**Background**
Garden and furniture stores want a low, round coffee table with four tapered legs for patios and balconies. It holds cups, books and trays between chairs. Buyers carry it home in a carton and finish it themselves.

**Goals**
- A flat, unbroken round top at least 700 mm across, standing 320 to 400 mm high.
- It carries 20 kg gathered in the middle, with a factor of 1.5 against yielding and no more than 6 mm of sag. It is not meant to be stood on.
- It does not tip when a hand leans with 100 N, 50 mm inside the edge, or when the full 20 kg is set on the very edge between two legs.
- A sideways knock of 125 N at one foot, enough to slide the loaded table, leaves no bend.
- No foot reaches past the edge of the top, where people would trip on it.
- With three feet on a flat floor, the gap under the fourth is 1 mm at most.
- It stays outdoors all year and lasts five years without corroding through. Rain must run off the top and out of any hollow.

**Constraints**
- 10,000 tables a year.
- Carton no larger than 900 x 900 x 120 mm; table no heavier than 14 kg.
- One adult finishes it at home with one small hand tool, and cannot put it together wrongly.
- Works cost of 32 euros, for a shop price near 80 euros.
- The maker is a metal furniture works. It has no press that can draw a sheet as wide as the top, and no labour for filing pieces to fit.

The designer's answer:

**What the loads ask for**

Three cases size the table: 20 kg (196 N) in the middle, the same load on the edge, and the knock at a foot.

The edge load sets the stance and a least weight. Feet on a 762 mm circle put the tipping line between two legs 381 x cos 45° = 269 mm from the centre. Then 196 N at 400 mm tips with 196 x 0.131 = 26 N m, and a 12 kg table holds with 118 x 0.269 = 32 N m. The same sizes in aluminium would weigh about 4.5 kg and hold only 12 N m, so the table is steel. Stainless would save the paint but costs several times as much per kilogram, which the 32 euros do not allow. Coated mild steel it is.

**A thin top on a hidden wheel**

The top is 800 mm across, which leaves 50 mm of packing on each side of the carton. A dished top drawn from one sheet is out, because the maker has no press for it. A plain 2.5 mm steel disc, 747 mm across and held up all round, would sag about 4.5 mm, but it weighs 8.6 kg, and the leg fixings would be welded to the back of the visible face.

I choose a flat 1.2 mm panel on a wheel of tube, 7.4 kg together. The wheel has a 270 mm centre ring, eight spokes and an outer ledge ring. Four spokes run over the legs. The other four cut the widest bay at the ledge ring from roughly 500 mm to 260 mm.

The panel then sags most over the centre ring. Across the 252 mm between its adhesive, 196 N bends the panel 1.9 mm if its edge is held flat (P·a²/16πD, with D = 33 N m) and 4.7 mm if the edge can tilt. The truth lies between. A 1.0 mm panel could reach 8 mm; 1.5 mm adds a kilogram of steel that nothing needs.

**Tube that resists twist**

Rings and spokes share one tube, 12 x 20 x 1.5 mm. Taken as two crossed beams between feet 762 mm apart on a slippery floor, the frame sees 98 x 762 / 4 / 406 mm³ = 46 MPa and sags 1.1 mm.

The knock is harder. 125 N acts 340 mm below the spoke's middle and twists it with 42.5 N m. If the spoke takes it all, the shear is 42,500 / (2 x 194 x 1.5) = 73 MPa. An open channel of the same outline would see over 1,000 MPa.

**Rim, rain and loose tolerances**

The rim is a 25 x 32 x 1.2 mm tube. Its height hides the frame and the mounting plates, which reach 30.7 mm below its upper face. The panel lies 1.5 mm below that face with an open 1.5 mm gap all round. Rain leaves through the gap, then falls through a 4 mm slot between ledge ring and rim.

Two rolled rings never match exactly, and nobody may file them. Eight loose lugs therefore carry the rim: each slides under the ledge ring until it meets the rim, and takes up 2 mm either way. The ledge ring is drawn tight round the spokes before it is closed, so its girth needs no fitting either.

**Legs that come off and go on one way**

Fixed legs would need a carton over 360 mm deep. A single central stud in each leg is cheap, but a leaning leg on one thread may stop pointing the wrong way. I use a plate on the leg and a mounting plate under the spoke, joined by three M6 x 15 screws. The holes form a long triangle, so the leg fits only when it leans outward.

The lean is 11°. Upright legs on the same plates would bring the tipping line in to 226 mm, and the edge load would tip the table: 34 N m against 27.

The mounting plate is 6 mm thick for a full diameter of thread. Each screw ends 3.4 mm above it, so the spoke has a relief hole over the outer screw. The leg is 30 x 1.5 mm tube, tapering over its lower 150 mm to 20 mm. The knock bends its top to 125 x 320 / 912 mm³ = 44 MPa. A polyethylene cap with a domed end meets the floor at the lean. Two 3 mm drains run from its core through the dome, on either side of the point it stands on, and their middles open about 0.8 mm above a flat floor.

**Making 10,000 a year**

- The three rings are rolled from stock tube and butt welded. Rolling wants a radius of about eight tube widths; the tightest, the centre ring, has nearly eleven.
- Spokes are sawn square and drilled in a jig.
- Lugs and both kinds of plate are blanked from strip and tumbled. The mounting plates are drilled and tapped after welding, so heat cannot shift the threads.
- Leg tubes are sawn at the lean and tapered by rotary swaging, which needs a gentle taper.
- Foot caps are injection moulded, with draft and lengthwise ribs.
- The panel is blanked from galvanised sheet and powder coated on its own.
- Frame and legs are phosphated, dip primed and powder coated. Every closed tube of the frame has holes underneath, for air, primer and drainage.

Screws, washers, adhesive sealant and the hexagon key are bought.

**Order of assembly**

The frame is welded face down: centre ring, spokes, ledge ring, mounting plates, rim, lugs. Each leg is welded to its plate in an angle jig. After coating, the frame is turned face up, a 2 mm bead of polyurethane sealant is laid on both rings and the spokes, and the panel is centred with shims until it sets. Bonding last keeps weld heat off the panel and leaves no bare steel beneath it. The caps are pressed in, with their drains on either side of the lean.

At home the top lies face down. The owner starts all twelve screws, tightens them, and lifts the table onto its feet.

**Check against the brief**

- Top and height: met. The unbroken panel is 747 mm across (at least 700) in an 800 mm top, and the table stands 362 mm high (320 to 400).
- 20 kg in the middle: the frame meets the factor at 46 MPa against 235 / 1.5 = 157. The panel is estimated at 80 to 140 MPa with the load spread over a 100 mm circle, and is to be tested, since its sheet grade has no guaranteed yield. The factor needs 210 MPa, which S220GD sheet would guarantee.
- Sag: met, at most 4.7 + 1.1 = 5.8 mm against 6.
- Tipping: met. The hand gives 8 N m and the edge load 26, against 32 holding.
- Knock: to be tested. The spoke (73 MPa shear against about 135) and the leg tube (44 MPa against 235) are safe, but the weld between the mounting plate's nose and the ledge ring is estimated at a local 205 MPa, close to the 235 MPa yield. That margin is too thin for an estimate: the nose needs a longer weld, or a full calculation that clears it. The 4 mm leg plate's bending between its screws must be worked out too.
- Feet inside the edge: met, by 8 mm.
- Rocking: to be tested. It rests on the welding jigs, because the feet do not adjust. Their tolerances must be worked out from the 1 mm allowed.
- Rain: to be tested. On the top and frame, the gap, slot and drain holes let it out and only a film stays on the flat panel. In a foot cap, an open core without drains would hold about 1.4 ml of condensation. With the two drains, the lean keeps a puddle of at most 31 mm² x 0.32 mm mean depth = 0.01 ml below their edges.
- Five years outdoors: to be tested. The tapped threads are masked from the paint and are the likeliest place for rust. They need grease before packing, which is not in the model yet.
- Carton: met. The top is 32 mm thick and the legs lie 50 mm high on it, 82 mm of the 120 before packing.
- Mass: met, about 12 kg against 14.
- Home assembly: met, with one 4 mm key and one way to fit each leg. No part locks the screws, so the owner must retighten them now and then. Whether buyers will do so is open; a locking patch on the screws would spare them the task.
- Cost: not costed; quotes must be set against the 32 euros before release. Mild steel, one tube size for the whole wheel and four identical legs serve it.

A bonded panel cannot easily be replaced. That is the price of a top without visible fasteners.

design.py (build123d, millimetres) builds the pieces and their assembly, and ends with product, the parts list, where each made piece names the folder of its shop programs. Its other words: joins: how the copies of a body hold; order: each copy with the way it comes from, and how far; in_place: wound, tied or threaded where it sits; carries: the load of its use; yearly: how many are made in a year; spec: the ratings, loads, sizes and flows of such a product.

FILE: design.py
"""Round steel patio coffee table: a welded top and four tapered legs that screw on."""
from math import cos, hypot, radians, sin, sqrt, tan

from build123d import *


# Top
TOP_D = 800
HEIGHT = 362
RIM_W, RIM_H = 25, 32
RIM_WALL = 1.2
TUBE_CORNER = 0.3  # inside; stock tube has round corners
PANEL_T = 1.2
PANEL_DROP = 1.5  # below the top of the rim
PANEL_GAP = 1.5  # all round and open: rain leaves the top here
BED_W, BED_T = 6, 2  # bead of adhesive sealant under the panel

# Wheel-shaped frame under the panel
BAR_W, BAR_H = 12, 20  # tube of ledge ring, centre ring and spokes
BAR_WALL = 1.5  # a knock at a foot twists the spoke
CENTRE_D = 270
SPOKES = 8
SPOKE_L = 224  # leaves an open slot of 4 between ledge ring and rim, which rain falls through and the coat reaches into
LUGS = 8  # carry the rim across that slot, midway between the spokes
LUG_L, LUG_W, LUG_T = 13, 20, 3  # a lug slides on the ledge ring until it meets the rim: it takes up 2 mm either way
LUG_CORNER = 1.5
VENT_D, VENTS = 4, 4  # vents and drains under each ring
SPOKE_VENT = 20  # from the spoke's inner end
RELIEF_D = 7.5  # in the spoke's lower wall only: takes the outer screw's tip, and drains

# Legs
LEGS = 4
FIRST_LEG = 45  # degrees from +x
FOOT_CIRCLE = 762
LEAN = 11
LEG_D, TIP_D = 30, 20
TAPER_L = 150
LEG_WALL = 1.5  # of the tube; swaging thickens it toward the tip
TIP_BORE, TIP_SEAT = 16, 10  # the dies' straight land, where a mandrel sizes the bore for the foot cap

# Leg plate and mounting plate: x points to the rim, from the middle of the leg
LEG_PLATE_T, MOUNT_T = 4, 6  # the M6 threads are one diameter long
OUTER_HOLE = 33  # a key's long arm clears the leaning leg, and the mounting plate's nose laps the ledge ring
PAIR_X, PAIR_Y = -22, 14
PLATE_EDGE = 11  # from a hole's centre to the edge
PLATE_CORNER = 8
NOSE_ANGLE = 45  # of each slanted side
CLEARANCE_D = 7  # ISO 273 coarse for M6
PLATE_VENT = 4  # vents the leg and locates the plate in the welding jig

# Foot cap
CAP_D, CAP_H = 18, 7.5
DOME_R = 11
CAP_WALL = 4  # of the dome
STEM_D, STEM_L = 15, 12
STEM_BORE, STEM_FILLET = 11.5, 0.4
RIBS, RIB_R = 10, 1.2  # half-round crush ribs along the stem
RIB_GRIP = 0.4  # on the diameter, over the bare bore of the leg's tip
RIB_LEAD, RIB_TIP_R = 3, 0.2  # lead-in
RIB_DRAFT = 0.5
DRAIN_W, DRAIN_H = 2, 0.8  # two notches in the shoulder let out what runs down between the ribs
CORE_DRAIN_D, CORE_DRAIN_R = 3, 3.5  # two drains from the core through the dome, either side of the point it stands on
DRAFT = 1  # for the mould

# Socket screw M6 x 15 with the low head of DIN 7984, and washer ISO 7089 M6
THREAD_D, PITCH, SCREW_L = 6, 1, 15
HEAD_D, HEAD_H, KEY, SOCKET = 10, 4, 4, 3
WASHER_D, WASHER_BORE, WASHER_T = 12, 6.4, 1.6

# Worked out
OPENING_D = TOP_D - 2 * RIM_W
PANEL_D = OPENING_D - 2 * PANEL_GAP
SPOKE_START = CENTRE_D / 2
LEDGE_D = 2 * (hypot(SPOKE_START + SPOKE_L, BAR_W / 2) + BAR_W)  # the ring is closed round the spokes' ends
PANEL_Z = HEIGHT - PANEL_DROP - PANEL_T
FRAME_Z = PANEL_Z - BED_T - BAR_H
LUG_START = sqrt((OPENING_D / 2) ** 2 - (LUG_W / 2 - LUG_CORNER) ** 2) - LUG_L
LEG_Z = FRAME_Z - MOUNT_T - LEG_PLATE_T
LEG_R = FOOT_CIRCLE / 2 - (LEG_Z - DOME_R) * tan(radians(LEAN))
LEG_L = (LEG_Z - DOME_R) / cos(radians(LEAN)) + DOME_R - CAP_H
LEG_BORE = LEG_D - 2 * LEG_WALL
RELIEF_X = LEG_R + OUTER_HOLE - SPOKE_START
SPOKE_HOLES = [(SPOKE_VENT, VENT_D), (RELIEF_X, RELIEF_D)]
SCREW_HOLES = [(OUTER_HOLE, 0), (PAIR_X, PAIR_Y), (PAIR_X, -PAIR_Y)]
PLATE_BACK, PLATE_SIDE = PAIR_X - PLATE_EDGE, PAIR_Y + PLATE_EDGE
PLATE_NOSE = OUTER_HOLE + PLATE_EDGE / sin(radians(NOSE_ANGLE))
PLATE_SHOULDER = PLATE_NOSE - PLATE_SIDE / tan(radians(NOSE_ANGLE))
PLATE_OUTLINE = [  # x, y, corner radius
    (PLATE_BACK, -PLATE_SIDE, PLATE_CORNER),
    (PLATE_SHOULDER, -PLATE_SIDE, PLATE_CORNER),
    (PLATE_NOSE, 0, PLATE_EDGE),
    (PLATE_SHOULDER, PLATE_SIDE, PLATE_CORNER),
    (PLATE_BACK, PLATE_SIDE, PLATE_CORNER),
]
ON_BASE = (Align.CENTER, Align.CENTER, Align.MIN)


def tube_section(width, height, wall):
    with BuildSketch() as section:
        RectangleRounded(width, height, TUBE_CORNER + wall)
        RectangleRounded(width - 2 * wall, height - 2 * wall, TUBE_CORNER, mode=Mode.SUBTRACT)
    return section.sketch


def vent_places(outside_d, width):
    return PolarLocations((outside_d - width) / 2, VENTS, start_angle=90 / SPOKES)


def ring(outside_d, width, height, wall):
    """Rolled tube with its underside at z = 0."""
    # It is rolled over-length, cropped to its girth, clamped round in the jig and butt welded; it is drawn endless
    with BuildPart() as hoop:
        with BuildSketch(Plane.XZ):
            with Locations(((outside_d - width) / 2, height / 2)):
                add(tube_section(width, height, wall))
        revolve(axis=Axis.Z)
        with vent_places(outside_d, width):
            Cylinder(VENT_D / 2, height / 2, align=ON_BASE, mode=Mode.SUBTRACT)
    return hoop.part


def make_rim():
    return ring(TOP_D, RIM_W, RIM_H, RIM_WALL)


def make_ledge_ring():
    return ring(LEDGE_D, BAR_W, BAR_H, BAR_WALL)


def make_centre_ring():
    return ring(CENTRE_D, BAR_W, BAR_H, BAR_WALL)


def make_spoke():
    with BuildPart() as spoke:
        with BuildSketch(Plane.YZ):
            with Locations((0, BAR_H / 2)):
                add(tube_section(BAR_W, BAR_H, BAR_WALL))
        extrude(amount=SPOKE_L)
        for x, d in SPOKE_HOLES:
            with Locations((x, 0)):
                Cylinder(d / 2, BAR_H / 2, align=ON_BASE, mode=Mode.SUBTRACT)
    return spoke.part


def make_rim_lug():
    with BuildPart() as lug:
        with BuildSketch():
            RectangleRounded(LUG_L, LUG_W, LUG_CORNER, align=(Align.MIN, Align.CENTER))
        extrude(amount=LUG_T)
    return lug.part


def make_panel():
    with BuildPart() as panel:
        with BuildSketch():
            Circle(PANEL_D / 2)
        extrude(amount=PANEL_T)
    return panel.part


def make_sealant():
    # Gunned on both rings and the spokes after coating; it bonds the finished panel to the frame
    outer, inner = (LEDGE_D - BAR_W) / 2, (CENTRE_D - BAR_W) / 2
    with BuildPart() as bead:
        with BuildSketch():
            for radius in (outer, inner):
                Circle(radius + BED_W / 2)
                Circle(radius - BED_W / 2, mode=Mode.SUBTRACT)
            with PolarLocations((outer + inner) / 2, SPOKES, start_angle=FIRST_LEG):
                Rectangle(outer - inner, BED_W)
        extrude(amount=BED_T)
    return bead.part


def plate_blank(thickness):
    with BuildPart() as plate:
        with BuildSketch() as outline:
            Polygon(*[(x, y) for x, y, _ in PLATE_OUTLINE], align=None)
            for x, y, radius in PLATE_OUTLINE:
                fillet(outline.vertices().sort_by_distance((x, y, 0))[0], radius)
        extrude(amount=thickness)
    return plate.part


def make_mounting_plate():
    with BuildPart() as plate:
        add(plate_blank(MOUNT_T))
        with Locations(*SCREW_HOLES):
            Hole(THREAD_D / 2)  # tapped M6
    return plate.part


def make_leg_plate():
    with BuildPart() as plate:
        add(plate_blank(LEG_PLATE_T))
        with Locations(*SCREW_HOLES):
            Hole(CLEARANCE_D / 2)
        Hole(PLATE_VENT / 2)
    return plate.part


def leg_tube(half_section):
    """A tube from its tip at z = 0, sawn at the lean at its top."""
    with BuildPart() as tube:
        with BuildSketch(Plane.XZ):
            Polygon(*half_section, align=None)
        revolve(axis=Axis.Z)
        split(bisect_by=Plane((0, 0, LEG_L), z_dir=(sin(radians(LEAN)), 0, cos(radians(LEAN)))), keep=Keep.BOTTOM)
    return tube.part


def make_leg():
    # One length of tube, tapered by rotary swaging; a stop in the swager sets its length
    outside = [(TIP_D / 2, 0), (TIP_D / 2, TIP_SEAT), (LEG_D / 2, TAPER_L), (LEG_D / 2, LEG_L + LEG_D)]
    inside = [(LEG_BORE / 2, LEG_L + LEG_D), (LEG_BORE / 2, TAPER_L), (TIP_BORE / 2, TIP_SEAT), (TIP_BORE / 2, 0)]
    return leg_tube(outside + inside)


def cap_dome():
    """Under z = 0, where its shoulder bears on the leg's tip."""
    band = CAP_H - DOME_R + sqrt(DOME_R**2 - (CAP_D / 2) ** 2)
    dome_edge = (CAP_D / 2 - band * tan(radians(DRAFT)), -band)
    with BuildPart() as dome:
        with BuildSketch(Plane.XZ):
            with BuildLine():
                RadiusArc((0, -CAP_H), dome_edge, -DOME_R)
                Polyline(dome_edge, (CAP_D / 2, 0), (0, 0), (0, -CAP_H))
            make_face()
        revolve(axis=Axis.Z)
    return dome.part


def cap_rib():
    grip_l = STEM_L - RIB_LEAD
    with BuildPart() as rib:
        with BuildSketch(Plane.XZ):
            Polygon((0, 0), (RIB_R, 0), (RIB_R - grip_l * tan(radians(RIB_DRAFT)), grip_l), (RIB_TIP_R, STEM_L), (0, STEM_L), align=None)
        revolve(axis=Axis.Z)
    return rib.part


def make_foot_cap():
    with BuildPart() as cap:
        add(cap_dome())
        with BuildSketch():
            Circle(STEM_D / 2)
        extrude(amount=STEM_L, taper=DRAFT)
        fillet(cap.edges().filter_by(Plane.XY).group_by(Axis.Z)[-2].sort_by(SortBy.RADIUS)[0], STEM_FILLET)
        with PolarLocations(CAP_D / 2, 2, start_angle=90):
            Box(CAP_D - STEM_D, DRAIN_W, 2 * DRAIN_H, mode=Mode.SUBTRACT)
        with PolarLocations((TIP_BORE + RIB_GRIP) / 2 - RIB_R, RIBS):
            add(cap_rib())
        with BuildSketch(Plane.XY.offset(STEM_L)):
            Circle(STEM_BORE / 2)
        extrude(amount=-(STEM_L + CAP_H - CAP_WALL), taper=DRAFT, mode=Mode.SUBTRACT)
        fillet(cap.faces(Select.LAST).filter_by(Plane.XY).sort_by(Axis.Z)[0].edges(), CAP_WALL / 2)
        with PolarLocations(CORE_DRAIN_R, 2, start_angle=90):
            Hole(CORE_DRAIN_D / 2)
    return cap.part


def make_screw():
    with BuildPart() as screw:
        Cylinder(HEAD_D / 2, HEAD_H, align=ON_BASE)
        Cylinder(THREAD_D / 2, SCREW_L, align=(Align.CENTER, Align.CENTER, Align.MAX))
        ends = screw.edges().filter_by(GeomType.CIRCLE).sort_by(Axis.Z)
        chamfer([ends[0], ends[-1]], PITCH / 2)
        with BuildSketch(Plane.XY.offset(HEAD_H)):
            RegularPolygon(KEY / 2, 6, major_radius=False)
        extrude(amount=-SOCKET, mode=Mode.SUBTRACT)
    return screw.part


def make_washer():
    with BuildPart() as washer:
        Cylinder(WASHER_D / 2, WASHER_T, align=ON_BASE)
        Hole(WASHER_BORE / 2)
    return washer.part


spoke_places = [Rot(0, 0, FIRST_LEG + k * 360 / SPOKES) * Pos(SPOKE_START, 0, FRAME_Z) for k in range(SPOKES)]
lug_places = [Rot(0, 0, FIRST_LEG + (k + 0.5) * 360 / LUGS) * Pos(LUG_START, 0, FRAME_Z - LUG_T) for k in range(LUGS)]
plate_places = [Rot(0, 0, FIRST_LEG + k * 360 / LEGS) * Pos(LEG_R, 0, LEG_Z) for k in range(LEGS)]
leg_places = [place * Rot(0, -LEAN, 0) * Pos(0, 0, -LEG_L) for place in plate_places]
washer_places = [place * Pos(x, y, 0) * Rot(180, 0, 0) for place in plate_places for x, y in SCREW_HOLES]

if __name__ == "__main__":
    spoke, mounting_plate, leg_plate = make_spoke(), make_mounting_plate(), make_leg_plate()
    rim_lug, leg, foot_cap = make_rim_lug(), make_leg(), make_foot_cap()
    washer, screw = make_washer(), make_screw()
    assembly = Compound(children=[
        Location((0, 0, HEIGHT - RIM_H)) * make_rim(),  # Rim-1
        Location((0, 0, PANEL_Z)) * make_panel(),  # Panel-1
        Location((0, 0, PANEL_Z - BED_T)) * make_sealant(),  # Sealant-1
        Location((0, 0, FRAME_Z)) * make_ledge_ring(),  # Ledge ring-1
        Location((0, 0, FRAME_Z)) * make_centre_ring(),  # Centre ring-1
        *[place * spoke for place in spoke_places],  # Spoke
        *[place * rim_lug for place in lug_places],  # Rim lug
        *[place * Pos(0, 0, LEG_PLATE_T) * mounting_plate for place in plate_places],  # Mounting plate
        *[place * leg_plate for place in plate_places],  # Leg plate
        *[place * leg for place in leg_places],  # Leg
        *[place * foot_cap for place in leg_places],  # Foot cap
        *[place * washer for place in washer_places],  # Washer
        *[place * Pos(0, 0, WASHER_T) * screw for place in washer_places],  # Screw
    ])


def copies(name, count):
    return [f"{name}-{n + 1}" for n in range(count)]


def leg_steps(n):
    """Leg n is welded and capped aside, set on its mounting plate, and screwed on."""
    along_leg = Plane(leg_places[n - 1]).z_dir * -1
    beside_leg = list(along_leg * LEG_L)
    numbers = range(3 * n - 2, 3 * n + 1)
    return [
        {"group": f"leg {n}", "steps": [
            {"put": [f"Leg-{n}"]},
            {"put": [f"Leg plate-{n}"], "from": UP, "travel": 20},
            {"put": [f"Foot cap-{n}"], "from": list(along_leg), "travel": 20},
        ]},
        {"put": [f"@leg {n}"], "from": DOWN, "travel": 30},
        {"put": [f"Washer-{k}" for k in numbers], "path": [[0, 0, -WASHER_T], beside_leg]},
        {"put": [f"Screw-{k}" for k in numbers], "path": [[0, 0, -SCREW_L - 1], beside_leg]},
    ]


UP, DOWN = [0, 0, 1], [0, 0, -1]
RATED_N = 196  # 20 kg
PAINT = "#ecece8 paint"  # polyester powder, over an electro-dip primer on frame and legs
leg_numbers = range(1, LEGS + 1)
spokes, lugs = copies("Spoke", SPOKES), copies("Rim lug", LUGS)

product = {
    "name": "Round outdoor coffee table",
    "yearly": 10000,
    "pieces": {
        "Rim": {"folder": "rim", "material": "mild steel S235", "finish": PAINT},
        "Panel": {"folder": "panel", "material": "galvanised steel DX51D", "finish": PAINT},
        "Ledge ring": {"folder": "ledge_ring", "material": "mild steel S235", "finish": PAINT},
        "Centre ring": {"folder": "centre_ring", "material": "mild steel S235", "finish": PAINT},
        "Spoke": {"folder": "spoke", "material": "mild steel S235", "finish": PAINT},
        "Rim lug": {"folder": "rim_lug", "material": "mild steel S235", "finish": PAINT},
        "Mounting plate": {"folder": "mounting_plate", "material": "mild steel S235", "finish": PAINT},
        "Leg plate": {"folder": "leg_plate", "material": "mild steel S235", "finish": PAINT},
        "Leg": {"folder": "leg", "material": "mild steel S235", "finish": PAINT},
        "Foot cap": {"folder": "foot_cap", "material": "HDPE", "finish": "black plastic"},  # black against sunlight
        "Sealant": {"bought": "polyurethane adhesive sealant, outdoor grade", "material": "polyurethane rubber", "finish": "grey rubber", "grams": 70},
        "Washer": {"bought": "ISO7089 M6"},  # zinc plated; the hexagon key from the same bag is left out
        "Screw": {"bought": "low head socket screw M6 x 15, 4 mm hex socket, zinc steel", "material": "zinc steel", "finish": "zinc steel", "grams": 5,
                  "threads": [{"male": True, "d": THREAD_D, "pitch": PITCH, "from": [0, 0, 0], "to": [0, 0, -SCREW_L]}]},  # the thread runs out under the head
    },
    "joins": [  # MIG welds; their beads and each ring's own butt weld are left out
        *[[name, hoop, "weld"] for name in spokes for hoop in ("Ledge ring-1", "Centre ring-1")],
        *[[f"Mounting plate-{n}", name, "weld"] for n in leg_numbers for name in (f"Spoke-{2 * n - 1}", "Ledge ring-1")],
        *[[name, hoop, "weld"] for name in lugs for hoop in ("Ledge ring-1", "Rim-1")],
        *[["Sealant-1", name, "glue"] for name in ["Panel-1", "Ledge ring-1", "Centre ring-1", *spokes]],
        *[[f"Leg-{n}", f"Leg plate-{n}", "weld"] for n in leg_numbers],
        *[[f"Foot cap-{n}", f"Leg-{n}", "press"] for n in leg_numbers],
    ],
    "order": [  # frame and legs are coated before sealant, panel and caps go on
        {"put": ["Centre ring-1"]},  # the frame is welded face down, in a jig that clamps each ring round and at its height
        {"put": spokes, "from": DOWN, "travel": 30},  # each is pushed against the centre ring, with a jig pin in its relief so that it lies only one way
        {"put": ["Ledge ring-1"], "from": DOWN, "travel": 30},  # still open: drawn tight round the spokes, then cut through its overlap and closed
        {"put": copies("Mounting plate", LEGS), "from": DOWN, "travel": 20},
        {"put": ["Rim-1"], "from": DOWN, "travel": 50},
        {"put": lugs, "from": DOWN, "travel": 20},
        {"put": ["Sealant-1"], "in_place": "poured"},  # gunned on the frame, which now lies face up
        {"put": ["Panel-1"], "from": UP, "travel": 20},  # centred by shims in the gap until the bead has set
        *[step for n in leg_numbers for step in leg_steps(n)],  # the owner starts all twelve screws before tightening any
    ],
    "carries": [{"on": ["Panel-1"], "newtons": RATED_N}],
    "spec": {"size": [TOP_D, TOP_D, HEIGHT], "grams": 12000, "use": "outdoor", "loads": [
        {"on": "Panel-1", "newtons": 100, "way": DOWN, "at": [TOP_D / 2 - 50, 0, HEIGHT - PANEL_DROP]},  # a hand leaning between two legs
        {"on": "Panel-1", "newtons": RATED_N, "way": DOWN, "at": [0, 0, HEIGHT - PANEL_DROP]},  # all of the load in the middle
        {"on": "Leg-1", "newtons": 125, "way": list(Plane(leg_places[0]).y_dir * -1), "at": list(leg_places[0].position)},  # a knock that slides the loaded table
    ]},
}
